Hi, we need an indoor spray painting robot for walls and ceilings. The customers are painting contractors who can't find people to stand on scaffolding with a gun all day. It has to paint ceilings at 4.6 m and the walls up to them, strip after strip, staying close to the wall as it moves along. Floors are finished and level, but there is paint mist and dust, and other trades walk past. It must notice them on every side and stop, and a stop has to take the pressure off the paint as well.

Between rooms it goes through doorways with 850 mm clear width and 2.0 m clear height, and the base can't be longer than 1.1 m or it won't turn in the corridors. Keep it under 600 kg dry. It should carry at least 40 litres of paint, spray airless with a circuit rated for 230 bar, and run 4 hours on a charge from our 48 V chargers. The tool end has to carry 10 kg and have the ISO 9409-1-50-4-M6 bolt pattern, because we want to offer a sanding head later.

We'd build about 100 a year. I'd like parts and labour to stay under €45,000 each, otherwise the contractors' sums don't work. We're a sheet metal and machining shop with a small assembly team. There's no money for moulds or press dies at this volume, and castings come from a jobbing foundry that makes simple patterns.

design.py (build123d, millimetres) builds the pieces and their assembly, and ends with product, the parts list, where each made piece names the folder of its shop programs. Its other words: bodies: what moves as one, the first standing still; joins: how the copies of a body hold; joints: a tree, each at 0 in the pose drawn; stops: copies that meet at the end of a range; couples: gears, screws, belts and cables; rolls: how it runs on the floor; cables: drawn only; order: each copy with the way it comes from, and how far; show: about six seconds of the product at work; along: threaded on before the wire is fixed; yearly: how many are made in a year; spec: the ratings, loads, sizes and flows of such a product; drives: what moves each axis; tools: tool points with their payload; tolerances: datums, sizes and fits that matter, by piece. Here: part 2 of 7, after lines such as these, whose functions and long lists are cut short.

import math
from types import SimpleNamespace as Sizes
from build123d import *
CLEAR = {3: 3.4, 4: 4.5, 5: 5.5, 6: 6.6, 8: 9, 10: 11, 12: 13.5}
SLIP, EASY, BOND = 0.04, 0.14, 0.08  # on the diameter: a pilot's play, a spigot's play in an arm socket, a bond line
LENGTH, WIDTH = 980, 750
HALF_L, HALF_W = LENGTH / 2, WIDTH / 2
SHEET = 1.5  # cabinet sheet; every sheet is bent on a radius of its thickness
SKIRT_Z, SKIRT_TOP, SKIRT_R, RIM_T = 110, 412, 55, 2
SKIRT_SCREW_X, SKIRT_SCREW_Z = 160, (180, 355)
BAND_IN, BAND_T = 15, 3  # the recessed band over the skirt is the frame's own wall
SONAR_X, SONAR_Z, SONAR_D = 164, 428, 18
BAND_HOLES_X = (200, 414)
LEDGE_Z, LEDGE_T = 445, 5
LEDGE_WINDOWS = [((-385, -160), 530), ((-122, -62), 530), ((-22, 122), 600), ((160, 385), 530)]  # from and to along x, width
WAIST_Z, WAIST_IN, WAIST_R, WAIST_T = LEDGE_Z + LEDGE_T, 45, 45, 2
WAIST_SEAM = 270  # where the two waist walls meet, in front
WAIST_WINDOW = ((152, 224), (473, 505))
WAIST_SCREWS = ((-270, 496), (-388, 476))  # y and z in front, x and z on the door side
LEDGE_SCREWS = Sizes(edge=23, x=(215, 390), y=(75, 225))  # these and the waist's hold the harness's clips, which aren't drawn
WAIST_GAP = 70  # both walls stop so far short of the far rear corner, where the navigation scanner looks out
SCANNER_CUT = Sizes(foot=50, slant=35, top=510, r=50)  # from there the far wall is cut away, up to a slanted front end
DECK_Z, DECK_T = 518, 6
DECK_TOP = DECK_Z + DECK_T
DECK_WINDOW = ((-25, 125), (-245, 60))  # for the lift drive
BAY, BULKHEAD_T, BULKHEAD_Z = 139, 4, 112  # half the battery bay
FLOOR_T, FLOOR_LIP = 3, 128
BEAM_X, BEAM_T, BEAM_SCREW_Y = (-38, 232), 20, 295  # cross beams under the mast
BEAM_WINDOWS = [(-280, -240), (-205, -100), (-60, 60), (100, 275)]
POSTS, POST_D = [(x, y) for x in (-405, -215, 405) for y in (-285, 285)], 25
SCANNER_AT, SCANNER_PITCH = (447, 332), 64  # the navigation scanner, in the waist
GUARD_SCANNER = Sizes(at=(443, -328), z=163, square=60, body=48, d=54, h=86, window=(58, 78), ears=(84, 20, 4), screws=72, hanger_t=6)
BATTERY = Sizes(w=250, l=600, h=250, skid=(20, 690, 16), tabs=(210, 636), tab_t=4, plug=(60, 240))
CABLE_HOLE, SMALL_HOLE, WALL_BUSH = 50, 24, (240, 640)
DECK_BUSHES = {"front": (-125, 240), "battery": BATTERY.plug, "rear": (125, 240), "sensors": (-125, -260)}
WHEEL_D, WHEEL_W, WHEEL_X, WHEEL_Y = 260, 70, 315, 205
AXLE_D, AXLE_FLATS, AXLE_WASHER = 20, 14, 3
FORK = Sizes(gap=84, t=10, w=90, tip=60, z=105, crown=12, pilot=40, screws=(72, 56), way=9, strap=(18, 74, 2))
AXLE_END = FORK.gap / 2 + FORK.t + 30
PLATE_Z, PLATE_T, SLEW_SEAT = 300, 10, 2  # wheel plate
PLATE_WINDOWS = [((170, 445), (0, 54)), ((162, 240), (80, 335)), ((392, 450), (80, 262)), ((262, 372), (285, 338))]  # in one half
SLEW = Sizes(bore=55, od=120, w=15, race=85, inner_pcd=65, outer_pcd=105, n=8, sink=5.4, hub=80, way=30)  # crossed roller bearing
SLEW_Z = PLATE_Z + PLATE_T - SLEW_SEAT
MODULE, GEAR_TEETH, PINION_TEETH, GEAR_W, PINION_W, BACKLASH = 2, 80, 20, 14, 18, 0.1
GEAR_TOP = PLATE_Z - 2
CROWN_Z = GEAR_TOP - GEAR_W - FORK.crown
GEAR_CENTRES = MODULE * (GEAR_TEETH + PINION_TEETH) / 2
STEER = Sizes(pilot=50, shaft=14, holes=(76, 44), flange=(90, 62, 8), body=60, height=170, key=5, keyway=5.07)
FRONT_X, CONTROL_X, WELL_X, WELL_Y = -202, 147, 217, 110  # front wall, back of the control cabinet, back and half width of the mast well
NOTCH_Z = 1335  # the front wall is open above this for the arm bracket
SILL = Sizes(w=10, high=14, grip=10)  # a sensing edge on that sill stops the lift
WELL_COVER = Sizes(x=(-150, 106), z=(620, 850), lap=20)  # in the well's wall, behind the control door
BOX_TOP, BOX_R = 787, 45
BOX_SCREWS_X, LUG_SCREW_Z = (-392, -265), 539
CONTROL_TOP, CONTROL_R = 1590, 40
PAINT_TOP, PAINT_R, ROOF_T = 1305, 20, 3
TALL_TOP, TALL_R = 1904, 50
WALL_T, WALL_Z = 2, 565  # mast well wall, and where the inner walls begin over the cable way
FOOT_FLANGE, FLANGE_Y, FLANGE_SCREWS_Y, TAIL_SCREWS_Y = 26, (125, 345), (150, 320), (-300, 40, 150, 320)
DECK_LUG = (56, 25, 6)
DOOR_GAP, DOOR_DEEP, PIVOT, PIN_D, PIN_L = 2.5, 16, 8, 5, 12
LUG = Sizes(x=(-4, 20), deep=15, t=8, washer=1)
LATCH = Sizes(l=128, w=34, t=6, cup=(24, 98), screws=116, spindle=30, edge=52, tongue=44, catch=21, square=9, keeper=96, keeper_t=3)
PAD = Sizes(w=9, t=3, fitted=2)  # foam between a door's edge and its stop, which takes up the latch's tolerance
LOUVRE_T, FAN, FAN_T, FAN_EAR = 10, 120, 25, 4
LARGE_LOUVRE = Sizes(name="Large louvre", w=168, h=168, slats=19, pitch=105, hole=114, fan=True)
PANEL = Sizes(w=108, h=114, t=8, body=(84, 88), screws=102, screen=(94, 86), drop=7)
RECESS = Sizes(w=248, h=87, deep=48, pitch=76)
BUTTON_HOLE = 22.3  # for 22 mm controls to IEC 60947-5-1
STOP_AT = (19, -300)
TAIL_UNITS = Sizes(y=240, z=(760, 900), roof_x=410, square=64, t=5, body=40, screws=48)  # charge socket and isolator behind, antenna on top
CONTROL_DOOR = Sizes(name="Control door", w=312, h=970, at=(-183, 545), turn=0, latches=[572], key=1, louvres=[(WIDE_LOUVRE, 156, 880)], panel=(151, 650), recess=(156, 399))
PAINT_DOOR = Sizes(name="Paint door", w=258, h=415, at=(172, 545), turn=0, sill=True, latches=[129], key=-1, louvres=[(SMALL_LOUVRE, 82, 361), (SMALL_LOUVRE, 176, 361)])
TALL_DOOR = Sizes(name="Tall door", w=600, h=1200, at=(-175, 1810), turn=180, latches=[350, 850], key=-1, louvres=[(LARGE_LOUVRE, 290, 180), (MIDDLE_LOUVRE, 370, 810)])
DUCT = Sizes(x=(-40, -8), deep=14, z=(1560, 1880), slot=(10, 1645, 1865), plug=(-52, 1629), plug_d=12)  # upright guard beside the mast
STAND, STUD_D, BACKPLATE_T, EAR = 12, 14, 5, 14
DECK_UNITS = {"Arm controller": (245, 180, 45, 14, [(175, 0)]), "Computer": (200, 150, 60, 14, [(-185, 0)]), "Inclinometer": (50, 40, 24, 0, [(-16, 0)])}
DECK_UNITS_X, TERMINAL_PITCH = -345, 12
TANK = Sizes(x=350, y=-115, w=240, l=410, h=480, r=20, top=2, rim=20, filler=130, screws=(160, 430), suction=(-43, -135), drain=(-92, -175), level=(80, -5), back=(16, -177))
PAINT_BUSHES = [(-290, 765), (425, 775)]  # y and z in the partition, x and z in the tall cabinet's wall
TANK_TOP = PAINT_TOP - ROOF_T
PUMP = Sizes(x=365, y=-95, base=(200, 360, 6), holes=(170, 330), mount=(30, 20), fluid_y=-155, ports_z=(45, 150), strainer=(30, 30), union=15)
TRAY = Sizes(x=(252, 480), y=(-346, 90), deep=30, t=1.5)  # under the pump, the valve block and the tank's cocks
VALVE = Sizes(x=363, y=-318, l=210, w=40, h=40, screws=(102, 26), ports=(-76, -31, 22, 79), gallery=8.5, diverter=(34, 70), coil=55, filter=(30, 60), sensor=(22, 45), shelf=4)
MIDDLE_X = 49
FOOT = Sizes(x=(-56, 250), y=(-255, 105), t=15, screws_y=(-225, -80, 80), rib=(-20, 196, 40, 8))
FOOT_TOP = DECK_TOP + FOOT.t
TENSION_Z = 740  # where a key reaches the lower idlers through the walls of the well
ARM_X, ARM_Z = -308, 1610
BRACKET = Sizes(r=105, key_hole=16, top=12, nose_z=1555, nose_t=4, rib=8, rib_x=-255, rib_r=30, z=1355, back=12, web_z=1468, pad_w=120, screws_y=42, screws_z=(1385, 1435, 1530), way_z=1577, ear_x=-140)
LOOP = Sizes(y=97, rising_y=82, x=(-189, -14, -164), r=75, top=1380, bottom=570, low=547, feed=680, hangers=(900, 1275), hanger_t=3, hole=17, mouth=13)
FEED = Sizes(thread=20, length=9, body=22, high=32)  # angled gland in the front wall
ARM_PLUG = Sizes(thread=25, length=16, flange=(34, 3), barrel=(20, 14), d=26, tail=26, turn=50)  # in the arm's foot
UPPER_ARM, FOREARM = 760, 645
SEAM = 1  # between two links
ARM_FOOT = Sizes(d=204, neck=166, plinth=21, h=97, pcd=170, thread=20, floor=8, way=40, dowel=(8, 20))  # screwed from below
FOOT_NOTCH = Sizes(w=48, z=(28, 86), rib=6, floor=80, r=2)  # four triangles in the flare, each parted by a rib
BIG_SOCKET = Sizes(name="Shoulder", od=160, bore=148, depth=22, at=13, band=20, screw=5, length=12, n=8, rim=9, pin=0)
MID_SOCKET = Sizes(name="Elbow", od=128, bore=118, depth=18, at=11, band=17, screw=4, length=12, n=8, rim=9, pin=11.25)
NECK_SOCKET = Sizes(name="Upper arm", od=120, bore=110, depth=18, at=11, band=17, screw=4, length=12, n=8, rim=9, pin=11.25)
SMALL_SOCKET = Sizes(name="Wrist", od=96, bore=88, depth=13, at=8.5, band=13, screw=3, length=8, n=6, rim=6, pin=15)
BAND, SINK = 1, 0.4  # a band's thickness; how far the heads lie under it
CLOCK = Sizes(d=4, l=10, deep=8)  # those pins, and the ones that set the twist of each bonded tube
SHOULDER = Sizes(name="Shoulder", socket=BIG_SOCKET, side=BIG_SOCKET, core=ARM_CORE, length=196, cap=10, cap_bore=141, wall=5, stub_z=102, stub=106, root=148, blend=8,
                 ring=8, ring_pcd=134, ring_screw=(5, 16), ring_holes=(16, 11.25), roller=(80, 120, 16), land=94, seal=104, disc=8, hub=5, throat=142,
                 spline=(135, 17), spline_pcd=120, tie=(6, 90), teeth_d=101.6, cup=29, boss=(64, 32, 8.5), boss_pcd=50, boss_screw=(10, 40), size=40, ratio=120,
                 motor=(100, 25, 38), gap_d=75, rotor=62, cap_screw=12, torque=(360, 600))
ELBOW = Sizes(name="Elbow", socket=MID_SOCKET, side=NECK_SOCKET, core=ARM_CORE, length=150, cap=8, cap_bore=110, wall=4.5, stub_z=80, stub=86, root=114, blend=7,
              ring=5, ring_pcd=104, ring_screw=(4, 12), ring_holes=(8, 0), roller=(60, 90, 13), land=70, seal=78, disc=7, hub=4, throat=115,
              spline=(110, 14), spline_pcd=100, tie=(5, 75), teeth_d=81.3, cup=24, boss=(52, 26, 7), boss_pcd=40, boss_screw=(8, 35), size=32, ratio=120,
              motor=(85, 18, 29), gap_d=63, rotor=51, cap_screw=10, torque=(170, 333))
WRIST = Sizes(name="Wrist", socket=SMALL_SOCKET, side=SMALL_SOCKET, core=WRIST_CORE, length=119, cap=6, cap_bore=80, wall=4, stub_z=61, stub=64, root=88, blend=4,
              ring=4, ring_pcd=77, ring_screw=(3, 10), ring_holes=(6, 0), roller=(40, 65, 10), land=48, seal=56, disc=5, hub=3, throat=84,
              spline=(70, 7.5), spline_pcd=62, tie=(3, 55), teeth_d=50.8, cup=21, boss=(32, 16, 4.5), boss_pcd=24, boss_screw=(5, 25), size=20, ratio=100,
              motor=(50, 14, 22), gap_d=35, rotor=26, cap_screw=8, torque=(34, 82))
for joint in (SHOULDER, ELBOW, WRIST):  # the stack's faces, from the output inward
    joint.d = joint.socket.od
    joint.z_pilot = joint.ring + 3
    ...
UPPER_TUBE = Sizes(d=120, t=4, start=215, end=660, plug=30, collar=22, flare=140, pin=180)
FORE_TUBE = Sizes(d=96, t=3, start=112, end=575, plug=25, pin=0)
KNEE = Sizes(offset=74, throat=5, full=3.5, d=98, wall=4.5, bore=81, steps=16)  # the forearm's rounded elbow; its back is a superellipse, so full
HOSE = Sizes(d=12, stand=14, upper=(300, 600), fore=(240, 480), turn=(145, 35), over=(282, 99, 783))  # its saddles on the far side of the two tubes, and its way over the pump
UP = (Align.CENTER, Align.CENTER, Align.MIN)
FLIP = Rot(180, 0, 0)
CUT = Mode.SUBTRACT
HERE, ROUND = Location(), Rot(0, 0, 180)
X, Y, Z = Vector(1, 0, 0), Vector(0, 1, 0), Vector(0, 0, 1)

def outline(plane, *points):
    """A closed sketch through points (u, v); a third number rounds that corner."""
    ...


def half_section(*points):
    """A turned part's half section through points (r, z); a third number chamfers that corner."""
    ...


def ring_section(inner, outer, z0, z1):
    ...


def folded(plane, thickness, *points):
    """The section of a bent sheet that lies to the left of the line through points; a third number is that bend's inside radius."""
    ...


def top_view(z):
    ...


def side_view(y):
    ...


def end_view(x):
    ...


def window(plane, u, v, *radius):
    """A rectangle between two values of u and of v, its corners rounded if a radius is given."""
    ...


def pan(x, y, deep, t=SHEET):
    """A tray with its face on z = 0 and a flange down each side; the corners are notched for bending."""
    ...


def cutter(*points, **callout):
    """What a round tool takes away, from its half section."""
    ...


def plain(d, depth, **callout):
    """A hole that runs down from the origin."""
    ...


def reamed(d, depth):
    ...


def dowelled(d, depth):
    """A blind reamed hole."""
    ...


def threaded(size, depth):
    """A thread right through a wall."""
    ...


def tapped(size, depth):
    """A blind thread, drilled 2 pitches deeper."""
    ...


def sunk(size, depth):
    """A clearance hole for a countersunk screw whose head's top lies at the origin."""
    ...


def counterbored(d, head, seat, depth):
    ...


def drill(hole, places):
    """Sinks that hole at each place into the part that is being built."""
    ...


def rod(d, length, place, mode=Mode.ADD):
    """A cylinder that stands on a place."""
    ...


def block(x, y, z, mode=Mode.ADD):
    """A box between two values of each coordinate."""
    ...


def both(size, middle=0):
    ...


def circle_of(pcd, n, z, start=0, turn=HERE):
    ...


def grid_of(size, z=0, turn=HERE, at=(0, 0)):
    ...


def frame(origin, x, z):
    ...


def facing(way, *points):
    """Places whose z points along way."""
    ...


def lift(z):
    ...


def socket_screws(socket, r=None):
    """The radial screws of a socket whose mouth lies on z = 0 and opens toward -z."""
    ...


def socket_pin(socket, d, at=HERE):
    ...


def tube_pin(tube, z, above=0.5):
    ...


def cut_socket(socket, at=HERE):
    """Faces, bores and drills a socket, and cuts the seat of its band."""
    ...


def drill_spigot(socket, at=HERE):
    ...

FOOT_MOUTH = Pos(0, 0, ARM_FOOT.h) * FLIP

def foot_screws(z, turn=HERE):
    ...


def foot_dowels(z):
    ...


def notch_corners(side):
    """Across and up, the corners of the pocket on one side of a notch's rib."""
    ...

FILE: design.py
def make_arm_foot():
    f, s, n = ARM_FOOT, BIG_SOCKET, FOOT_NOTCH
    r, room, hole = f.d / 2, s.bore / 2 - 4, (ARM_PLUG.thread + 0.5) / 2
    with BuildPart() as foot:
        revolve(half_section((hole, 0, 0.5), (r, 0, 4), (r, f.plinth), (f.neck / 2, f.h - s.band), (s.od / 2 - BAND, f.h - s.band), (s.od / 2 - BAND, f.h),
                             (s.bore / 2, f.h, 0.5), (s.bore / 2, f.h - s.depth), (room, f.h - s.depth), (room, f.floor, 3), (hole, f.floor, 0.5)), Axis.Z)
        for angle in range(45, 360, 90):
            floor = Plane(Rot(0, 0, angle) * Location(end_view(n.floor)))
            for side in (-1, 1):
                extrude(outline(floor, *[(*corner, n.r) for corner in notch_corners(side)]), r - n.floor, floor.z_dir, mode=CUT)
        drill(tapped(8, f.thread), foot_screws(0, FLIP))
        drill(dowelled(f.dowel[0] + 0.05, 10), [place * FLIP for place in foot_dowels(0)])
        drill(sunk(s.screw, 8), [FOOT_MOUTH * place for place in socket_screws(s)])
        drill(plain(CLOCK.d, 8), socket_pin(s, s.od, FOOT_MOUTH))
    return foot.part


def make_arm_socket():
    """z = 0 is the foot's underside."""
    p = ARM_PLUG
    with BuildPart() as socket:
        rod(p.thread, p.length, HERE)
        rod(*p.flange, FLIP)
        rod(p.barrel[0], p.flange[1] + p.barrel[1], FLIP)
    return socket.part


def make_arm_plug():
    """Its cable leaves along x."""
    p, level = ARM_PLUG, BRACKET.way_z - ARM_Z
    r, mouth, floor = p.d / 2, -p.flange[1] - 2, -p.flange[1] - p.barrel[1]
    with BuildPart() as plug:
        revolve(half_section((0, floor), (p.barrel[0] / 2, floor), (p.barrel[0] / 2, mouth), (r, mouth, 1), (r, level - r, 3), (0, level - r)), Axis.Z)
        rod(p.barrel[0], p.tail, facing(X, (0, 0, level))[0])
    return plug.part


def link_spigot(socket, way, z):
    """The outside of a spigot that stands from a collar at z into a socket, toward way; its collar stays clear of the mouth."""
    r, end = (socket.bore - EASY) / 2, z + way * socket.depth
    return [(r - socket.rim, end, 0.3), (r, end, 0.5), (r, z - way * 0.3)]


def make_upper_arm_root():
    """The flared lower end of the upper arm; z = 0 is the shoulder stub's mouth."""
    s, u = BIG_SOCKET, UPPER_TUBE
    top, plug = u.start - SHOULDER.stub, (u.d - 2 * u.t - 0.3) / 2
    flare = [(u.d / 2 + (u.flare - u.d) / 2 * (1 - k / 6) ** 1.6, u.collar + (top - u.collar) * k / 6) for k in range(7)]
    with BuildPart() as root:
        revolve(half_section(*link_spigot(s, -1, 0), (s.od / 2, 0.3), (s.od / 2, 6), (s.od / 2 - 5, u.collar), *flare, (plug, top), (plug, top + u.plug, 1), (plug - 4, top + u.plug), (plug - 4, top - 10), ((s.bore - EASY) / 2 - s.rim, 10)), Axis.Z)
        drill_spigot(s, FLIP)
        drill(plain(CLOCK.d, CLOCK.l), tube_pin(u, top + u.plug / 2, 0.5 - u.t))
    return root.part


def link_tube(tube):
    length = tube.end - tube.start
    with BuildPart() as link:
        revolve(ring_section(tube.d - 2 * tube.t, tube.d, 0, length), Axis.Z)
        for z in both(length - tube.plug, length / 2):
            drill(plain(CLOCK.d, tube.t + 1), tube_pin(tube, z))
    return link.part


def make_upper_arm_tube():
    return link_tube(UPPER_TUBE)


def tube_end(socket, tube, collar):
    """Joins a link's tube to a housing's stub; z = 0 is the stub's mouth, and the tube lies toward -z."""
    plug, bore = (tube.d - 2 * tube.t - 0.3) / 2, (socket.bore - EASY) / 2 - socket.rim
    with BuildPart() as end:
        revolve(half_section(*link_spigot(socket, 1, 0), (tube.d / 2, -0.3), (tube.d / 2, -collar), (plug, -collar), (plug, -collar - tube.plug, 1), (plug - 3.5, -collar - tube.plug), (plug - 3.5, -collar), (bore, -0.5)), Axis.Z)
        drill_spigot(socket)
        drill(plain(CLOCK.d, CLOCK.l), tube_pin(tube, -collar - tube.plug / 2, 0.5 - tube.t))
    return end.part


def make_upper_arm_end():
    return tube_end(NECK_SOCKET, UPPER_TUBE, UPPER_ARM - ELBOW.stub - UPPER_TUBE.end)


def make_forearm_end():
    return tube_end(SMALL_SOCKET, FORE_TUBE, FOREARM - WRIST.stub - FORE_TUBE.end)


def make_forearm_tube():
    return link_tube(FORE_TUBE)


KNEE_END = frame((FORE_TUBE.start, 0, KNEE.offset - SEAM), Z, X)
KNEE_PLUG = FORE_TUBE.d - 2 * FORE_TUBE.t - 0.3
KNEE_PIVOT = Vector(MID_SOCKET.od / 2 + KNEE.throat, 0, KNEE.offset - SEAM - KNEE.d / 2 - KNEE.throat)


def knee_bend(wall=0.0, rim=0.0):
    """The elbow's bend, lofted through sections that fan out from its pivot. With wall, the room inside; rim narrows that at the socket."""
    d0, d1, sections = MID_SOCKET.od, KNEE.d, []
    for k in range(KNEE.steps + 1):
        share = k / KNEE.steps
        a, blend = share * math.pi / 2, (1 - math.cos(math.pi * share)) / 2
        back = ((math.cos(a) / (KNEE.throat + d0)) ** KNEE.full + (math.sin(a) / (KNEE.throat + d1)) ** KNEE.full) ** (-1 / KNEE.full)
        way, inset = Vector(-math.cos(a), 0, math.sin(a)), wall + rim * (1 - share) ** 3
        plane = Plane(KNEE_PIVOT + way * ((back + KNEE.throat) / 2), -way, (math.sin(a), 0, math.cos(a)))
        sections.append(plane * Wire.make_circle(1).transform_geometry(Matrix([[(back - KNEE.throat) / 2 - inset, 0, 0, 0], [0, (d0 + (d1 - d0) * blend) / 2 - inset, 0, 0], [0, 0, 1, 0]])))
    return Solid.make_loft(sections)


def knee_solid(bend, socket_d, past, *leg):
    """A bend with its two straight ends, which run so far past their mouths; leg: (r, z) from the tube's start."""
    end = FORE_TUBE.plug + past
    with BuildPart() as solid:
        add(bend)
        rod(socket_d, KNEE_PIVOT.Z + past, lift(-past))
        revolve(KNEE_END * outline(Plane.XZ, (0, leg[0][1]), *leg, (leg[-1][0], end), (0, end)), Axis(KNEE_END.position, X))
    return solid.part


def knee_body():
    return knee_solid(knee_bend(), MID_SOCKET.od, 8, (KNEE.d / 2, KNEE_PIVOT.X - FORE_TUBE.start), (FORE_TUBE.d / 2, 0))


def knee_core():
    """The sand core: the room inside, with a rim at the socket and one in the plug."""
    mouth, wall = MID_SOCKET.bore - 6, KNEE.wall
    return knee_solid(knee_bend(wall, (MID_SOCKET.od - mouth) / 2 - wall), mouth, 38, (KNEE.d / 2 - wall, KNEE_PIVOT.X - FORE_TUBE.start), (FORE_TUBE.d / 2 - wall, -16), (KNEE.bore / 2, -4))


def make_forearm_elbow():
    plug = KNEE_PLUG / 2
    with BuildPart() as elbow:
        add(knee_body())
        add(knee_core(), mode=CUT)
        cut_socket(MID_SOCKET)
        drill(cutter((plug + 10, 0), (plug, 0), (plug, FORE_TUBE.plug - 0.8), (plug - 0.8, FORE_TUBE.plug), (0, FORE_TUBE.plug), (0, 80), (plug + 10, 80)), [KNEE_END])
        drill(plain(CLOCK.d, CLOCK.l), [KNEE_END * place for place in tube_pin(FORE_TUBE, FORE_TUBE.plug / 2, 0.5 - FORE_TUBE.t)])
    return elbow.part


# ================================================================ chassis; pieces that come twice are drawn for the tail
def make_bulkhead():
    edge, flange = HALF_W - SHEET, SKIRT_SCREW_X + 15
    with BuildPart() as wall:
        extrude(folded(top_view(BULKHEAD_Z), BULKHEAD_T, (flange, edge), (BAY, edge), (BAY, -edge), (flange, -edge)), SKIRT_TOP - RIM_T - 1 - BULKHEAD_Z, Z)
        block((BAY, BAY + BULKHEAD_T), both(WIDTH - 2 * BAND_IN), (PLATE_Z, LEDGE_Z))
        for y in ((-320, -125), (-95, 95), (125, 320)):
            extrude(window(end_view(BAY), y, (345, 420), 15), BULKHEAD_T, X, mode=CUT)
        drill(threaded(4, SHEET + BULKHEAD_T), skirt_screws())
    return wall.part


def skirt_screws():
    return [place for side in (-1, 1) for place in facing(Y * side, *[(SKIRT_SCREW_X, side * HALF_W, z) for z in SKIRT_SCREW_Z])]


def make_bay_floor():
    end = HALF_W - DOOR_DEEP - PAD.fitted
    with BuildPart() as floor:  # its lips stop the hatches and take their latches
        extrude(folded(end_view(-BAY), FLOOR_T, (-end, FLOOR_LIP), (-end, BULKHEAD_Z), (end, BULKHEAD_Z), (end, FLOOR_LIP)), 2 * BAY, X)
        for y in ((-310, -20), (20, 310)):
            extrude(window(top_view(BULKHEAD_Z), both(140), y, 20), FLOOR_T, Z, mode=CUT)
    return floor.part


def make_battery_skid():
    w, length, high = BATTERY.skid
    with BuildPart() as skid:
        Box(w, length, high, align=UP)
        drill(threaded(8, high), [Pos(0, y, high) for y in both(BATTERY.tabs[1])])
    return skid.part


def sonar_places():
    return [facing(Y * side, (SONAR_X, side * (HALF_W - BAND_IN), SONAR_Z))[0] for side in (-1, 1)]


def make_band_wall():
    x, y, r, start = HALF_L - BAND_IN, HALF_W - BAND_IN, SKIRT_R - BAND_IN - BAND_T, BAY + BULKHEAD_T
    with BuildPart() as wall:
        extrude(folded(top_view(PLATE_Z), BAND_T, (start, -y), (x, -y, r), (x, y, r), (start, y)), LEDGE_Z - PLATE_Z, Z)
        drill(plain(SONAR_D + 0.3, BAND_T), sonar_places())
        drill(plain(CLEAR[5], BAND_T), [facing(Y * side, (at, side * y, SONAR_Z))[0] for side in (-1, 1) for at in BAND_HOLES_X])
    return wall.part


WHEEL_PLACES = [Pos(WHEEL_X, WHEEL_Y, 0), Pos(WHEEL_X, -WHEEL_Y, 0) * ROUND]  # on one wheel plate; the steering motor lies toward -y of each
STEER_AT = Pos(0, -GEAR_CENTRES, PLATE_Z + PLATE_T)
NAVIGATOR_AT = Pos(*SCANNER_AT, WAIST_Z) * Rot(0, 0, -45)
GUARD_AT = frame((*GUARD_SCANNER.at, GUARD_SCANNER.z), X - Y, -Z)  # upside down, with x out of the corner


def slew_screws(pcd, z):
    return circle_of(pcd, SLEW.n, z, 180 / SLEW.n)


def make_wheel_plate():
    x, y, r, top = HALF_L - BAND_IN - BAND_T, HALF_W - BAND_IN - BAND_T, SKIRT_R - BAND_IN - BAND_T, PLATE_Z + PLATE_T
    with BuildPart() as plate:
        extrude(outline(top_view(PLATE_Z), (BAY + BULKHEAD_T, -y), (x, -y, r), (x, y, r), (BAY + BULKHEAD_T, y)), PLATE_T, Z)
        for along, (near, far) in PLATE_WINDOWS:
            for across in [(near, far), (-far, -near)] if near else [(-far, far)]:
                extrude(window(top_view(PLATE_Z), along, across, 15), PLATE_T, Z, mode=CUT)
        drill(counterbored(SLEW.hub + 10, SLEW.od + SLIP, SLEW_SEAT, PLATE_T), [at * lift(top) for at in WHEEL_PLACES])
        drill(threaded(5, PLATE_T), [at * place for at in WHEEL_PLACES for place in slew_screws(SLEW.outer_pcd, top)])
        drill(reamed(STEER.pilot + SLIP, PLATE_T), [at * STEER_AT for at in WHEEL_PLACES])
        drill(threaded(6, PLATE_T), [at * STEER_AT * place for at in WHEEL_PLACES for place in grid_of(STEER.holes)])
        drill(plain(SMALL_HOLE, PLATE_T), [Pos(*GUARD_SCANNER.at, top)])
    return plate.part


def guard_screws(x):
    return facing(X, *[(x, y, GUARD_SCANNER.body / 2) for y in both(GUARD_SCANNER.screws)])


def make_scanner_hanger():
    """Hangs from a wheel plate, behind its safety scanner and in that one's frame."""
    g, back = GUARD_SCANNER, -GUARD_SCANNER.square / 2
    with BuildPart() as hanger:
        extrude(outline(end_view(back), (-g.ears[0] / 2, g.z - PLATE_Z), (g.ears[0] / 2, g.z - PLATE_Z), (g.ears[0] / 2, g.body - 8, 5), (-g.ears[0] / 2, g.body - 8, 5)), g.hanger_t, -X)
        extrude(window(end_view(back), both(g.ears[0] - 36), (g.z - PLATE_Z + 20, 0), 10), g.hanger_t, -X, mode=CUT)
        drill(threaded(4, g.hanger_t), guard_screws(back))
    return hanger.part


def scanner_screws(z=0):
    return [Pos(x, 0, z) for x in both(SCANNER_PITCH)]


def ledge_screws():
    s = LEDGE_SCREWS
    return [place for size in [(2 * x, WIDTH - 2 * s.edge) for x in s.x] + [(LENGTH - 2 * s.edge, 2 * y) for y in s.y] for place in grid_of(size, WAIST_Z)]


def make_ledge():
    with BuildPart() as ledge:
        extrude(window(top_view(LEDGE_Z), both(LENGTH), both(WIDTH), SKIRT_R), LEDGE_T, Z)
        for along, width in LEDGE_WINDOWS:
            extrude(window(top_view(LEDGE_Z), along, both(width), 15), LEDGE_T, Z, mode=CUT)
        drill(threaded(4, LEDGE_T), [NAVIGATOR_AT * place for place in scanner_screws()] + ledge_screws())
    return ledge.part


def make_cross_beam():
    high = DECK_Z - WAIST_Z
    with BuildPart() as beam:
        block(both(BEAM_T), both(WIDTH - 2 * (WAIST_IN + WAIST_T)), (0, high))
        for y in BEAM_WINDOWS:
            extrude(window(end_view(-BEAM_T / 2), y, both(high - 40, high / 2), 12), BEAM_T, X, mode=CUT)
        drill(tapped(10, 20), [Pos(0, y, high) for y in FOOT.screws_y])
        drill(tapped(6, 15), [Pos(0, y, high) for y in both(2 * BEAM_SCREW_Y)])
    return beam.part


def make_deck_post():
    high = DECK_Z - WAIST_Z
    with BuildPart() as post:
        Cylinder(POST_D / 2, high, align=UP)
        drill(tapped(6, 15), [lift(high)])
    return post.part


def waist_screws():
    front, (x, z) = WAIST_SCREWS
    return facing(-X, (WAIST_IN - HALF_L, *front)) + facing(-Y, (x, WAIST_IN - HALF_W, z))


def make_waist_wall():
    x, y = HALF_L - WAIST_IN, HALF_W - WAIST_IN
    with BuildPart() as wall:
        extrude(folded(top_view(WAIST_Z), WAIST_T, (-x, WAIST_SEAM), (-x, -y, WAIST_R - WAIST_T), (x, -y, WAIST_R - WAIST_T), (x, y - WAIST_GAP)), DECK_Z - WAIST_Z, Z)
        extrude(window(side_view(-y), *WAIST_WINDOW), WAIST_T, Y, mode=CUT)
        drill(threaded(4, WAIST_T), waist_screws())
    return wall.part


def make_rear_waist_wall():
    x, y, cut = HALF_L - WAIST_IN, HALF_W - WAIST_IN, SCANNER_CUT
    knee = cut.foot + (cut.top - WAIST_Z) / math.tan(math.radians(cut.slant))
    with BuildPart() as wall:
        extrude(folded(top_view(WAIST_Z), WAIST_T, (x - WAIST_GAP, y), (-x, y, WAIST_R - WAIST_T), (-x, WAIST_SEAM)), DECK_Z - WAIST_Z, Z)
        extrude(outline(side_view(y), (cut.foot, WAIST_Z), (x, WAIST_Z), (x, cut.top), (knee, cut.top, cut.r)), WAIST_T, -Y, mode=CUT)
    return wall.part


def make_skirt():
    r, start = SKIRT_R - SHEET, BAY + 2
    with BuildPart() as skirt:
        extrude(folded(top_view(SKIRT_Z), SHEET, (start, -HALF_W), (HALF_L, -HALF_W, r), (HALF_L, HALF_W, r), (start, HALF_W)), SKIRT_TOP - RIM_T - SKIRT_Z, Z)
        drill(plain(CLEAR[4], SHEET), skirt_screws())
    return skirt.part


def make_skirt_rim():
    """Stiffens the skirt's upper edge; a second one lies under its lower edge."""
    wide, start = BAND_IN - 0.3, BAY + 2
    with BuildPart() as rim:
        extrude(folded(top_view(SKIRT_TOP - RIM_T), wide, (start, -HALF_W), (HALF_L, -HALF_W, SKIRT_R - wide), (HALF_L, HALF_W, SKIRT_R - wide), (start, HALF_W)), RIM_T, Z)
    return rim.part


def deck_screws():
    return [Pos(x, y, DECK_TOP) for x, y in POSTS + [(x, y) for x in BEAM_X for y in both(2 * BEAM_SCREW_Y)]]


def mast_screws(z):
    return [Pos(x, y, z) for x in BEAM_X for y in FOOT.screws_y]


def flange_screws(z):
    """Through the foot flanges of the front wall."""
    return [Pos(FRONT_X - 0.6 * FOOT_FLANGE, side * y, z) for side in (-1, 1) for y in FLANGE_SCREWS_Y]


def box_screws():
    return [place for side in (-1, 1) for place in facing(Y * side, *[(x, side * HALF_W, LUG_SCREW_Z) for x in BOX_SCREWS_X])]


def tail_screws():
    return facing(X, *[(HALF_L, y, LUG_SCREW_Z) for y in TAIL_SCREWS_Y])


DECK_UNITS_AT = frame((DECK_UNITS_X, 0, DECK_TOP), -Y, Z)
PUMP_AT = Pos(PUMP.x, PUMP.y, DECK_TOP)
PUMP_ON_MOUNTS = PUMP_AT * lift(TRAY.t + PUMP.mount[1])
SHELF_Z = PUMP_ON_MOUNTS.position.Z + PUMP.base[2]
VALVE_AT = Pos(VALVE.x, VALVE.y, SHELF_Z + VALVE.shelf)


def unit_screws(units, z=0):
    return [Pos(x + ear, y, z) for w, _, _, _, places in units.values() for x, y in places for ear in both(w + EAR)]


def valve_screws(z):
    return grid_of(VALVE.screws, z)[1:3]


def make_deck():
    x, y = HALF_L - SHEET - 0.5, HALF_W - SHEET - 0.5
    with BuildPart() as deck:
        extrude(outline(top_view(DECK_Z), (-x, -y, BOX_R - 2), (x, -y, PAINT_R - 2), (x, y, 3), (-x, y, BOX_R - 2)), DECK_T, Z)
        extrude(window(top_view(DECK_Z), *DECK_WINDOW, 12), DECK_T, Z, mode=CUT)
        drill(sunk(6, DECK_T), deck_screws())
        drill(plain(CLEAR[10], DECK_T), mast_screws(DECK_TOP))
        drill(plain(CABLE_HOLE, DECK_T), [Pos(x, y, DECK_TOP) for x, y in DECK_BUSHES.values()])
        drill(threaded(5, DECK_T), flange_screws(DECK_TOP))
        drill(threaded(4, DECK_T), [DECK_UNITS_AT * place for place in unit_screws(DECK_UNITS)])
        drill(threaded(6, DECK_T), [PUMP_AT * place for place in grid_of(PUMP.holes)])
    return deck.part


def make_deck_lug():
    """Stands on the deck behind a wall; z points out through its screw."""
    w, high, t = DECK_LUG
    with BuildPart() as lug:
        extrude(window(top_view(-t), both(w), (DECK_TOP - LUG_SCREW_Z, DECK_TOP - LUG_SCREW_Z + high), 2), t, Z)
        drill(threaded(4, t), [HERE])
    return lug.part


def battery_screws(z):
    return grid_of(BATTERY.tabs, z)


def make_battery():
    b = BATTERY
    with BuildPart() as battery:
        extrude(window(top_view(0), both(b.w), both(b.l), 8), b.h, Z)
        extrude(window(top_view(0), both(b.w), both(b.tabs[1] + 24), 8), b.tab_t, Z)
        for side in (-1, 1):  # a grip in each end
            block(both(110), (side * (b.l / 2 - 25), side * b.l / 2), (b.h - 70, b.h - 35), CUT)
        block(both(70, b.plug[0]), both(45, b.plug[1]), (b.h, b.h + 25))
        drill(plain(CLEAR[8], b.tab_t), battery_screws(b.tab_t))
    return battery.part


def make_laser_scanner():
    with BuildPart() as scanner:
        extrude(window(top_view(0), both(SCANNER_PITCH + 12), both(50), 6), 6, Z)
        revolve(half_section((0, 6), (25, 6), (25, 34, 1), (22, 34), (23.5, 56), (24.5, 56), (24.5, 62, 2), (0, 62)), Axis.Z)
        drill(plain(CLEAR[4], 6), scanner_screws(6))
    return scanner.part


def make_safety_scanner():
    g, (low, high) = GUARD_SCANNER, GUARD_SCANNER.window
    r, back = g.d / 2, -g.square / 2
    with BuildPart() as scanner:
        extrude(window(top_view(0), both(g.square), both(g.square), 12), g.body, Z)
        extrude(window(end_view(back), both(g.ears[0]), both(g.ears[1], g.body / 2), 3), g.ears[2], X)
        revolve(half_section((0, g.body), (r, g.body), (r, low), (r - 1, low), (r - 3, high), (r - 2, high), (r - 2, g.h, 3), (0, g.h)), Axis.Z)
        drill(plain(CLEAR[4], g.ears[2]), guard_screws(back + g.ears[2]))
    return scanner.part


def make_sonar():
    with BuildPart() as sonar:
        revolve(half_section((0, -30), (SONAR_D / 2, -30, 1), (SONAR_D / 2, 0), (12, 0), (12, 8, 1.5), (8, 8), (8, 7), (0, 7)), Axis.Z)
    return sonar.part


def cable_bush(hole, wall=2.5):
    r = hole / 2
    with BuildPart() as bush:
        revolve(half_section((r - wall, -8), (r, -8, 1), (r, 0), (r + 3, 0), (r + 3, 2, 1), (r - wall, 2, 1)), Axis.Z)
    return bush.part


def blanking_plug(hole):
    r = hole / 2
    with BuildPart() as plug:
        revolve(half_section((0, -4), (r, -4, 1), (r, 0), (r + 3, 0), (r + 3, 2, 1), (0, 2)), Axis.Z)
    return plug.part


# ================================================================ wheel modules, about the steering axis
def gear_outline(plane, teeth):
    pitch, slope = MODULE * teeth / 2, math.radians(20)
    base, tip, root = pitch * math.cos(slope), pitch + MODULE, pitch - 1.25 * MODULE

    def flank(tooth, side, r):
        angle = math.acos(min(1, base / r))
        half = (math.pi * MODULE / 2 - BACKLASH) / (2 * pitch) + math.tan(slope) - slope - math.tan(angle) + angle
        return r * math.cos(2 * math.pi * tooth / teeth + side * half), r * math.sin(2 * math.pi * tooth / teeth + side * half)

    with BuildLine() as tooth:
        for side in (-1, 1):
            ThreePointArc(*[flank(0, side, r) for r in (max(root, base), pitch + 0.2 * MODULE, tip)])
            if root < base:
                Line(flank(0, side, root), flank(0, side, base))
        RadiusArc(flank(0, -1, tip), flank(0, 1, tip), -tip)
        RadiusArc(flank(0, 1, root), flank(1, -1, root), -root)
    return plane * Face(Wire([edge.rotate(Axis.Z, 360 * k / teeth) for k in range(teeth) for edge in tooth.edges()]))


def make_steering_gear():
    under, pilot, spigot, way = GEAR_TOP - GEAR_W, (FORK.pilot - 0.3) / 2, (SLEW.bore - SLIP) / 2, SLEW.way / 2
    with BuildPart() as gear:
        extrude(gear_outline(top_view(under), GEAR_TEETH), GEAR_W, Z)
        revolve(half_section((way, under - 3), (pilot, under - 3, 0.5), (pilot, under), (SLEW.hub / 2, under), (SLEW.hub / 2, SLEW_Z, 0.5), (spigot, SLEW_Z), (spigot, SLEW_Z + 3, 0.5), (way, SLEW_Z + 3)), Axis.Z)
        rod(SLEW.way, GEAR_W, lift(under), CUT)
        drill(tapped(5, 13), slew_screws(SLEW.inner_pcd, SLEW_Z))
        drill(threaded(8, GEAR_W), grid_of(FORK.screws, GEAR_TOP))
    return gear.part


def key_top(shaft, key):
    """How far a parallel key stands from its shaft's axis, to DIN 6885."""
    return shaft / 2 + 0.4 * key


def make_steering_pinion():
    with BuildPart() as pinion:
        extrude(gear_outline(top_view(0), PINION_TEETH), PINION_W, Z)
        drill(reamed(STEER.shaft + SLIP, PINION_W), [lift(PINION_W)])
        block((0, key_top(STEER.shaft, STEER.key) + 0.3), both(STEER.keyway), (0, PINION_W), CUT)
    return pinion.part


def make_fork_crown():
    with BuildPart() as crown:
        extrude(window(top_view(0), both(FORK.w), both(FORK.gap + 2 * FORK.t), 2), FORK.crown, Z)
        rod(FORK.pilot, FORK.crown, HERE, CUT)
        block((0, FORK.w / 2), both(FORK.way), (0, FORK.crown), CUT)  # for the hub's cable
        drill(plain(CLEAR[8], FORK.crown), grid_of(FORK.screws, FORK.crown))
    return crown.part


def make_cable_strap():
    """Closes the slot in the crown, and so keeps the cable off the tyre."""
    w, length, t = FORK.strap
    with BuildPart() as strap:
        extrude(window(top_view(0), both(w, FORK.screws[0] / 2), both(length), 3), t, -Z)
        drill(plain(CLEAR[8], t), grid_of(FORK.screws)[2:])
    return strap.part


def axle_section(plane, play=0.0, drop=0.0):
    """The hub drive's axle with its two flats; with drop, the slot that takes it."""
    with BuildSketch(plane) as sketch:
        Circle(AXLE_D / 2)
        Rectangle(AXLE_FLATS + play, AXLE_D, mode=Mode.INTERSECT)
        if drop:
            Rectangle(AXLE_FLATS + play, drop, align=(Align.CENTER, Align.MAX))
    return sketch.sketch

def make_fork_cheek():
    """Drawn about the axle, with y up."""
    top, bottom = CROWN_Z - WHEEL_D / 2, FORK.z - WHEEL_D / 2
    with BuildPart() as cheek:
        extrude(outline(top_view(0), (-FORK.tip / 2, bottom, 8), (FORK.tip / 2, bottom, 8), (FORK.w / 2 - 2, top), (2 - FORK.w / 2, top)), FORK.t, Z)
        extrude(axle_section(top_view(0), 0.3, 1 - bottom), FORK.t, Z, mode=CUT)
    return cheek.part


def make_hub_drive_axle():
    with BuildPart() as axle:  # with the motor, planetary gear and brake that the hub encloses
        extrude(axle_section(top_view(-AXLE_END)), 2 * AXLE_END, Z)
        Cylinder(15, FORK.gap)
        Cylinder(80, 44)
        drill(plain(8, AXLE_END - 22), [lift(AXLE_END)])
    return axle.part


def make_wheel_hub():
    rim, side = WHEEL_D / 2 - 25, WHEEL_W / 2
    with BuildPart() as hub:
        revolve(half_section((15.05, side + 3), (34, side + 3), (40, side - 4), (rim - 10, side - 4), (rim - 8, side), (rim, side), (rim, 0), (81, 0), (81, 22.2), (15.05, 22.2)), Axis.Z)
        mirror(about=Plane.XY)
    return hub.part


def make_tyre():
    r, side = WHEEL_D / 2, WHEEL_W / 2
    with BuildPart() as tyre:
        revolve(outline(Plane.XZ, (r - 25, -side), (r, -side, 12), (r, side, 12), (r - 25, side)), Axis.Z)
    return tyre.part


def slew_ring(inner, outer, pcd):
    with BuildPart() as ring:
        revolve(half_section((inner / 2, 0, 0.5), (outer / 2, 0, 0.5), (outer / 2, SLEW.w, 0.5), (inner / 2, SLEW.w, 0.5)), Axis.Z)
        drill(counterbored(CLEAR[5], 9.2, SLEW.sink, SLEW.w), slew_screws(pcd, SLEW.w))
    return ring.part


def make_steering_motor():
    w, d, t = STEER.flange
    with BuildPart() as motor:
        extrude(window(top_view(0), both(w), both(d), 6), t, Z)
        rod(STEER.pilot, 4, FLIP)
        rod(STEER.body, 70, HERE)
        extrude(window(top_view(70), both(STEER.body), both(STEER.body), 8), STEER.height - 70, Z)
        block(both(24), both(24), (STEER.height, STEER.height + 10))
        drill(plain(CLEAR[6], t), grid_of(STEER.holes, t))
        drill(counterbored(24, 18.1, 6, 10), [lift(-4) * FLIP])
    return motor.part


def keyed_end(d, key, z):
    """A parallel key along +x of a shaft, between two heights."""
    extrude(window(end_view(0), both(key), z, key / 2 - 0.01), key_top(d, key), X)


def make_steering_motor_shaft():
    seat = GEAR_TOP - PLATE_Z - PLATE_T
    end = seat - PINION_W + 0.5
    with BuildPart() as shaft:
        revolve(half_section((0, end), (STEER.shaft / 2, end, 0.5), (STEER.shaft / 2, seat), (9, seat), (9, 2.1), (11.9, 2.1), (11.9, 5.9), (0, 5.9)), Axis.Z)
        keyed_end(STEER.shaft, STEER.key, (end + 1.5, seat - 1.5))
        drill(threaded(5, 13), [lift(end) * FLIP])
    return shaft.part


# ================================================================ doors: z out of the face, x from the hinge edge to the opposite edge
def door_place(door, side):
    """On the door side (-1) or the far side (1) of the robot."""
    return frame((door.at[0], side * HALF_W, door.at[1]), -Z if door.turn == 90 else X, Y * side)


def door_opening(door, side):
    extrude(window(Plane(door_place(door, side)), (-DOOR_GAP, door.w + DOOR_GAP), (-DOOR_GAP, door.h + DOOR_GAP)), -SHEET, mode=CUT)


def latch_edges(door):
    """The door's edge at each latch, with x pointing out over it."""
    return [Pos(along, 0, 0) * Rot(0, 0, -90) if hasattr(door, "sill") else Pos(door.w, along, 0) for along in door.latches]


def latch_places(door):
    return [edge * Pos(-LATCH.edge, 0, 0) * (HERE if door.key > 0 else ROUND) for edge in latch_edges(door)]


def keeper_places(door):
    return [edge * Pos(0, door.key * LATCH.spindle, 0) for edge in latch_edges(door)]


def latch_screws(z):
    return [Pos(0, y, z) * FLIP for y in both(LATCH.screws)]


def louvre_places(door):
    return [(kind, Pos(x, y, 0) * Rot(0, 0, door.turn)) for kind, x, y in door.louvres]


def louvre_screws(kind, z):
    return grid_of((kind.pitch, kind.pitch), z, FLIP)


def cut_vent(kind, at):
    drill(plain(kind.hole, SHEET), [at])
    drill(plain(CLEAR[4], SHEET), [at * place for place in louvre_screws(kind, -SHEET)])


def pivots(door):
    """Both ends of the hinge line, each with z pointing away from the door."""
    return [frame((PIVOT, 0, -PIVOT), X, -Y), frame((PIVOT, door.h, -PIVOT), X, Y)]


def door_leaf(door):
    with BuildPart() as leaf:
        pan((0, door.w), (0, door.h), DOOR_DEEP)
        drill(plain(PIN_D + 0.2, SHEET), pivots(door))
        for at in latch_places(door):
            extrude(window(Plane(at), both(LATCH.cup[0] + 0.6), both(LATCH.cup[1] + 0.6), 3), -SHEET, mode=CUT)
            drill(plain(CLEAR[4], SHEET), [at * place for place in latch_screws(-SHEET)])
        for kind, at in louvre_places(door):
            cut_vent(kind, at)
    return leaf.part


def panel_screws(z):
    return [Pos(0, y, z) * FLIP for y in both(PANEL.screws)]


def make_control_door():
    (px, py), (rx, ry) = CONTROL_DOOR.panel, CONTROL_DOOR.recess
    with BuildPart() as door:
        add(door_leaf(CONTROL_DOOR))
        extrude(window(Plane.XY, both(PANEL.body[0] + 0.6, px), both(PANEL.body[1] + 0.6, py), 2), -SHEET, mode=CUT)
        drill(plain(CLEAR[4], SHEET), [Pos(px, py, 0) * place for place in panel_screws(-SHEET)])
        extrude(window(Plane.XY, both(RECESS.w, rx), both(RECESS.h, ry)), -SHEET, mode=CUT)
    return door.part


def button_places(z=0):
    return [Pos(RECESS.pitch * k, 0, z) for k in (-1, 0, 1)]


def make_button_recess():
    with BuildPart() as recess:
        pan(both(RECESS.w + 2 * SHEET), both(RECESS.h + 2 * SHEET), RECESS.deep)
        drill(plain(BUTTON_HOLE, SHEET), button_places())
    return recess.part


def make_hinge_lug():
    """About its pin, with y toward its wall; it is welded with the door in place as its gauge."""
    with BuildPart() as lug:
        extrude(window(top_view(-LUG.t / 2), (LUG.x[0] - PIVOT, LUG.x[1] - PIVOT), (PIVOT - LUG.deep, PIVOT - SHEET), 1), LUG.t, Z)
        drill(plain(PIN_D, LUG.t), [lift(LUG.t / 2)])
    return lug.part


def make_latch_keeper():
    """Stops the door's edge and takes the tongue; the origin is the door's latch edge."""
    t, leg = LATCH.keeper_t, DOOR_GAP + 4.5
    with BuildPart() as keeper:
        extrude(folded(side_view(-LATCH.keeper / 2), t, (-20, -LATCH.catch), (leg, -LATCH.catch), (leg, -SHEET)), LATCH.keeper, Y)
    return keeper.part


def foam_pad(length):
    """Drawn free: the door's edge sinks into it."""
    with BuildPart() as pad:
        block((-PAD.w, 0), both(length), (-DOOR_DEEP - PAD.fitted, -DOOR_DEEP - PAD.fitted + PAD.t))
    return pad.part


def make_latch():
    at = Pos(0, LATCH.spindle, 0)
    with BuildPart() as latch:
        extrude(window(top_view(0), both(LATCH.w), both(LATCH.l), 9), LATCH.t, Z)
        fillet(latch.edges().group_by(Axis.Z)[-1], 1.5)
        extrude(window(top_view(0), both(LATCH.cup[0]), both(LATCH.cup[1]), 3), 14, -Z)
        rod(20, LATCH.catch - 0.1, at * FLIP)
        extrude(window(top_view(LATCH.t), both(22), (-52, 14), 3), 0.8, -Z, mode=CUT)
        drill(plain(9, 2.5), [Pos(0, -LATCH.spindle, LATCH.t)])
        drill(counterbored(13.1, 23.2, 4, LATCH.t + LATCH.catch), [at * lift(LATCH.t)])
        drill(threaded(4, 5.2), latch_screws(0))
    return latch.part


def make_latch_spindle():
    with BuildPart() as spindle:
        revolve(half_section((0, -LATCH.catch), (6.5, -LATCH.catch), (6.5, LATCH.t - 4), (11.5, LATCH.t - 4), (11.5, LATCH.t + 0.5, 0.8), (0, LATCH.t + 0.5)), Axis.Z)
        block(both(LATCH.square), both(LATCH.square), (-LATCH.catch - 2.8, -LATCH.catch))
        block(both(12), both(2), (LATCH.t - 3, LATCH.t + 1), CUT)
        drill(threaded(6, 12), [lift(-LATCH.catch - 2.8) * FLIP])
    return spindle.part


def make_latch_tongue():
    with BuildPart() as tongue:
        extrude(window(top_view(0), (-10, LATCH.tongue), both(20), 9), 3, -Z)
        block(both(LATCH.square + 0.1), both(LATCH.square + 0.1), (-3, 0), CUT)
    return tongue.part


def louvre(kind):
    pitch = (kind.h - 8) / kind.slats
    with BuildPart() as grille:
        extrude(window(top_view(0), both(kind.w), both(kind.h), 2), LOUVRE_T, Z)
        for k in range(kind.slats):
            y = pitch * (k + 0.5 - kind.slats / 2)
            extrude(outline(end_view(2.5 - kind.w / 2), (y - 1.8, LOUVRE_T), (y + 1.2, LOUVRE_T), (y + 3.6, LOUVRE_T - 4), (y + 0.6, LOUVRE_T - 4)), kind.w - 5, X, mode=CUT)
        drill(plain(kind.hole, LOUVRE_T - 3.5), [FLIP])  # takes the filter mat
        drill(threaded(4, 5.4), louvre_screws(kind, 0))
    return grille.part


def make_fan():
    with BuildPart() as fan:
        extrude(window(top_view(0), both(FAN), both(FAN), 6), FAN_T, -Z)
        drill(plain(FAN - 4, FAN_T), [HERE])
        rod(46, FAN_T - 3, lift(-FAN_T))
        block(both(FAN - 2), both(5), (-FAN_T, 2.5 - FAN_T))
        block(both(5), both(FAN - 2), (-FAN_T, 2.5 - FAN_T))
        with Locations(*circle_of(76, 7, -12, 0, Rot(32, 0, 0))):
            Box(34, 24, 1.5)
        drill(counterbored(CLEAR[4], 9, FAN_T - FAN_EAR, FAN_T), louvre_screws(LARGE_LOUVRE, -FAN_T))
    return fan.part


def make_touch_panel():
    with BuildPart() as panel:
        extrude(window(top_view(0), both(PANEL.w), both(PANEL.h), 3), PANEL.t, Z)
        chamfer(panel.edges().group_by(Axis.Z)[-1], 1)
        extrude(window(top_view(0), both(PANEL.body[0]), both(PANEL.body[1]), 2), 30, -Z)
        block(both(PANEL.screen[0]), both(PANEL.screen[1], -PANEL.drop), (PANEL.t - 1.5, PANEL.t), CUT)
        drill(plain(7, 1), [Pos(8, PANEL.h / 2 - 10, PANEL.t)])
        drill(threaded(4, 5.4), panel_screws(0))
    return panel.part


def make_touch_screen():
    with BuildPart() as screen:
        block(both(PANEL.screen[0]), both(PANEL.screen[1], -PANEL.drop), (PANEL.t - 1.5, PANEL.t - 0.5))
    return screen.part


def make_button_bezel():
    with BuildPart() as bezel:
        revolve(half_section((0, -16), (11, -16, 0.8), (11, 0), (17, 0), (17, 11, 2), (12, 11), (12, 6), (0, 6)), Axis.Z)
    return bezel.part


def make_button_cap():
    with BuildPart() as cap:
        revolve(outline(Plane.XZ, (0, 6), (12, 6), (12, 13, 1.5), (0, 13)), Axis.Z)
    return cap.part


def make_selector_key():
    with BuildPart() as key:
        rod(24, 6, lift(6))
        extrude(outline(end_view(-1.2), (-4, 12), (4, 12), (4, 17), (11, 20, 3), (11, 36, 7), (-11, 36, 7), (-11, 20, 3), (-4, 17)), 2.4, X)
    return key.part


def make_stop_button():
    with BuildPart() as button:
        revolve(outline(Plane.XZ, (0, -16), (11, -16), (11, 0), (19, 0), (19, 20), (16, 21), (16, 25), (21, 27), (22.5, 42, 5), (0, 43)), Axis.Z)
    return button.part


def make_contact_block():
    with BuildPart() as contacts:
        extrude(window(top_view(0), both(30), both(42), 3), 44, -Z)
        drill(plain(22, 16), [HERE])
    return contacts.part


def tail_unit_screws(z):
    return grid_of((TAIL_UNITS.screws, TAIL_UNITS.screws), z, FLIP)


def tail_unit(d, high, slot=0):
    """A flat flanged unit in the tall cabinet's skin, with a round face and perhaps a slot for a key."""
    u = TAIL_UNITS
    with BuildPart() as unit:
        extrude(window(top_view(0), both(u.square), both(u.square), 5), u.t, Z)
        revolve(half_section((0, -40), (u.body / 2, -40, 1), (u.body / 2, u.t), (d / 2, u.t), (d / 2, u.t + high, 1), (0, u.t + high)), Axis.Z)
        if slot:
            extrude(window(top_view(u.t + high), both(5), both(18), 2), slot, -Z, mode=CUT)
        drill(threaded(4, u.t), tail_unit_screws(0))
    return unit.part


# ================================================================ cabinets
def make_side_panel():
    """The door side: it rolls over into the control cabinet's roof and round into the paint cabinet's rear wall."""
    start = FRONT_X + SHEET
    with BuildPart() as panel:
        extrude(folded(top_view(DECK_Z), SHEET, (start, -HALF_W), (HALF_L, -HALF_W, PAINT_R - SHEET), (HALF_L, WELL_Y)), TANK_TOP - DECK_Z, Z)
        extrude(folded(end_view(start), SHEET, (-WELL_Y, CONTROL_TOP), (-HALF_W, CONTROL_TOP, CONTROL_R - SHEET), (-HALF_W, TANK_TOP)), CONTROL_X - start, X)
        door_opening(CONTROL_DOOR, -1)
        door_opening(PAINT_DOOR, -1)
        drill(plain(BUTTON_HOLE, SHEET), [Pos(*STOP_AT, CONTROL_TOP)])
        drill(plain(CLEAR[4], SHEET), tail_screws()[:2])
    return panel.part


WALL_FOOT = DECK_TOP + 2 * SHEET  # where a wall ends beside its foot flange
WALL_BUSH_AT, FEED_AT = facing(-X, (FRONT_X, *WALL_BUSH))[0], frame((FRONT_X + SHEET, -LOOP.y, LOOP.feed), Z, X)
PARTITION_BUSH_AT, PUMP_BUSH_AT = facing(X, (CONTROL_X, *PAINT_BUSHES[0]))[0], facing(-Y, (PAINT_BUSHES[1][0], WELL_Y, PAINT_BUSHES[1][1]))[0]


def make_front_wall():
    with BuildPart() as wall:
        extrude(outline(end_view(FRONT_X), (-HALF_W, WALL_FOOT), (HALF_W, WALL_FOOT), (HALF_W, TALL_TOP, TALL_R), (WELL_Y, TALL_TOP, TALL_R), (WELL_Y, NOTCH_Z, 5), (-WELL_Y, NOTCH_Z, 5),
                        (-WELL_Y, CONTROL_TOP), (-HALF_W, CONTROL_TOP, CONTROL_R)), SHEET, X)
        for y in (FLANGE_Y[0], -FLANGE_Y[1]):
            extrude(folded(side_view(y), SHEET, (FRONT_X - FOOT_FLANGE, DECK_TOP), (FRONT_X + SHEET, DECK_TOP), (FRONT_X + SHEET, WALL_Z)), FLANGE_Y[1] - FLANGE_Y[0], Y)
        drill(plain(CLEAR[5], SHEET), flange_screws(DECK_TOP + SHEET))
        drill(plain(CABLE_HOLE, SHEET), [WALL_BUSH_AT])
        drill(plain(FEED.thread + 0.4, SHEET), [FEED_AT])
    return wall.part


def make_sill_edge():
    """A rubber profile with a contact strip, clipped over the sheet."""
    middle, half = FRONT_X + SHEET / 2, SILL.w / 2
    with BuildPart() as edge:
        extrude(window(side_view(5 - WELL_Y), both(SILL.w, middle), (NOTCH_Z - SILL.grip, NOTCH_Z + SILL.high), half - 1), 2 * WELL_Y - 10, Y)
        block(both(SHEET, middle), both(2 * WELL_Y), (NOTCH_Z - SILL.grip, NOTCH_Z), CUT)
    return edge.part


def make_feed_gland():
    """z = 0 is its seat on the wall; the cable leaves along x."""
    axis = LOOP.x[0] - FRONT_X - SHEET
    with BuildPart() as gland:
        extrude(window(top_view(0), both(FEED.body + 2), both(FEED.body + 2), 4), axis + FEED.body / 2, Z)
        rod(FEED.thread, FEED.length, FLIP)
        rod(FEED.body - 2, FEED.high, facing(X, (0, 0, axis))[0])
        rod(HOSE.d, FEED.high, facing(X, (0, 0, axis))[0], CUT)
        rod(HOSE.d + 2, axis + FEED.length, lift(-FEED.length), CUT)
    return gland.part


def make_partition():
    """Between the control cabinet and the paint cabinet; a bead of sealant closes it to the deck and the mast's foot."""
    near, far, top, step = SHEET - HALF_W, -WELL_Y - WALL_T, CONTROL_TOP - SHEET, FOOT.y[0] - 1
    with BuildPart() as wall:
        extrude(outline(end_view(CONTROL_X), (near, DECK_TOP + 1), (step, DECK_TOP + 1), (step, FOOT_TOP + 1), (far, FOOT_TOP + 1), (far, top), (near, top, CONTROL_R - SHEET)), SHEET, -X)
        drill(plain(SMALL_HOLE, SHEET), [PARTITION_BUSH_AT])
    return wall.part


TENSION_HOLE = facing(Y, (MIDDLE_X, WELL_Y + SHEET, TENSION_Z))[0]
DUCT_PLUG_AT = facing(-Y, (DUCT.plug[0], WELL_Y, DUCT.plug[1]))[0]


def cover_screws(y):
    (x0, x1), (z0, z1), edge = WELL_COVER.x, WELL_COVER.z, WELL_COVER.lap / 2
    return facing(-Y, *[(x, y, z) for x in (x0 - edge, (x0 + x1) / 2 - 30, x1 + edge) for z in (z0 - edge, z1 + edge)])


def make_well_wall():
    with BuildPart() as wall:
        extrude(folded(top_view(WALL_Z), WALL_T, (FRONT_X + SHEET, -WELL_Y - WALL_T), (WELL_X + WALL_T, -WELL_Y - WALL_T), (WELL_X + WALL_T, WELL_Y)), CONTROL_TOP - SHEET - WALL_Z, Z)
        extrude(window(side_view(-WELL_Y), WELL_COVER.x, WELL_COVER.z, 10), WALL_T, -Y, mode=CUT)
        drill(threaded(4, WALL_T), cover_screws(-WELL_Y - WALL_T))
    return wall.part


def make_well_cover():
    """Opens the well to the lower blocks, the ball nut's grease nipple, the lower limit sensor and a chain's tensioner."""
    (x0, x1), (z0, z1), lap, face = WELL_COVER.x, WELL_COVER.z, WELL_COVER.lap, -WELL_Y - 2 * WALL_T
    with BuildPart() as cover:
        extrude(window(side_view(face), (x0 - lap, x1 + lap), (z0 - lap, z1 + lap), 8), WALL_T, Y)
        drill(plain(CLEAR[4], WALL_T), cover_screws(face))
    return cover.part


def hanger_places():
    """Two on the climbing leg and one on the hanging leg, on each side of the well."""
    legs = [Pos(LOOP.x[0], LOOP.y, z) for z in LOOP.hangers] + [Pos(LOOP.x[1], LOOP.y, LOOP.hangers[1]) * Rot(0, 180, 0)]
    return legs, [Pos(0, -2 * LOOP.y, 0) * leg * FLIP for leg in legs]


def make_loop_hanger():
    """A fork on the well's wall: the hose or cable goes in from the side, and a slit bush wedges it."""
    t, wall = LOOP.hanger_t, WELL_Y - LOOP.y
    rim = LOOP.hole / 2 + t
    with BuildPart() as hanger:
        extrude(outline(top_view(-t / 2), (-rim, wall), (-rim, -rim, 8), (rim - 2, -rim, 2), (rim - 2, wall)), t, Z)
        rod(LOOP.hole, t, lift(-t / 2), CUT)
        block((0, rim), both(LOOP.mouth), both(t), CUT)
    return hanger.part


def make_tall_shell():
    r = TALL_R - SHEET
    with BuildPart() as shell:
        extrude(folded(end_view(FRONT_X + SHEET), SHEET, (HALF_W, DECK_Z), (HALF_W, TALL_TOP, r), (WELL_Y, TALL_TOP, r), (WELL_Y, WALL_Z)), HALF_L - FRONT_X - 2 * SHEET, X)
        door_opening(TALL_DOOR, 1)
        drill(plain(CABLE_HOLE, SHEET), [TENSION_HOLE])
        drill(plain(SMALL_HOLE, SHEET), [PUMP_BUSH_AT])
        drill(plain(DUCT.plug_d, SHEET), [DUCT_PLUG_AT])
        tail_unit_holes(tail_unit_places()[2:])
    return shell.part


def tail_unit_places():
    return [frame((HALF_L, TAIL_UNITS.y, z), Y, X) for z in TAIL_UNITS.z] + [Pos(TAIL_UNITS.roof_x, TAIL_UNITS.y, TALL_TOP)]


def tail_unit_holes(places):
    drill(plain(TAIL_UNITS.body + 1, SHEET), places)
    drill(plain(CLEAR[4], SHEET), [at * place for at in places for place in tail_unit_screws(-SHEET)])


def make_tall_rear_wall():
    with BuildPart() as wall:
        extrude(outline(end_view(HALF_L), (WELL_Y, DECK_Z), (HALF_W, DECK_Z), (HALF_W, TALL_TOP, TALL_R), (WELL_Y, TALL_TOP, TALL_R)), SHEET, -X)
        drill(plain(CLEAR[4], SHEET), tail_screws()[2:])
        tail_unit_holes(tail_unit_places()[:2])
    return wall.part


TANK_AT = Pos(TANK.x, TANK.y, TANK_TOP)
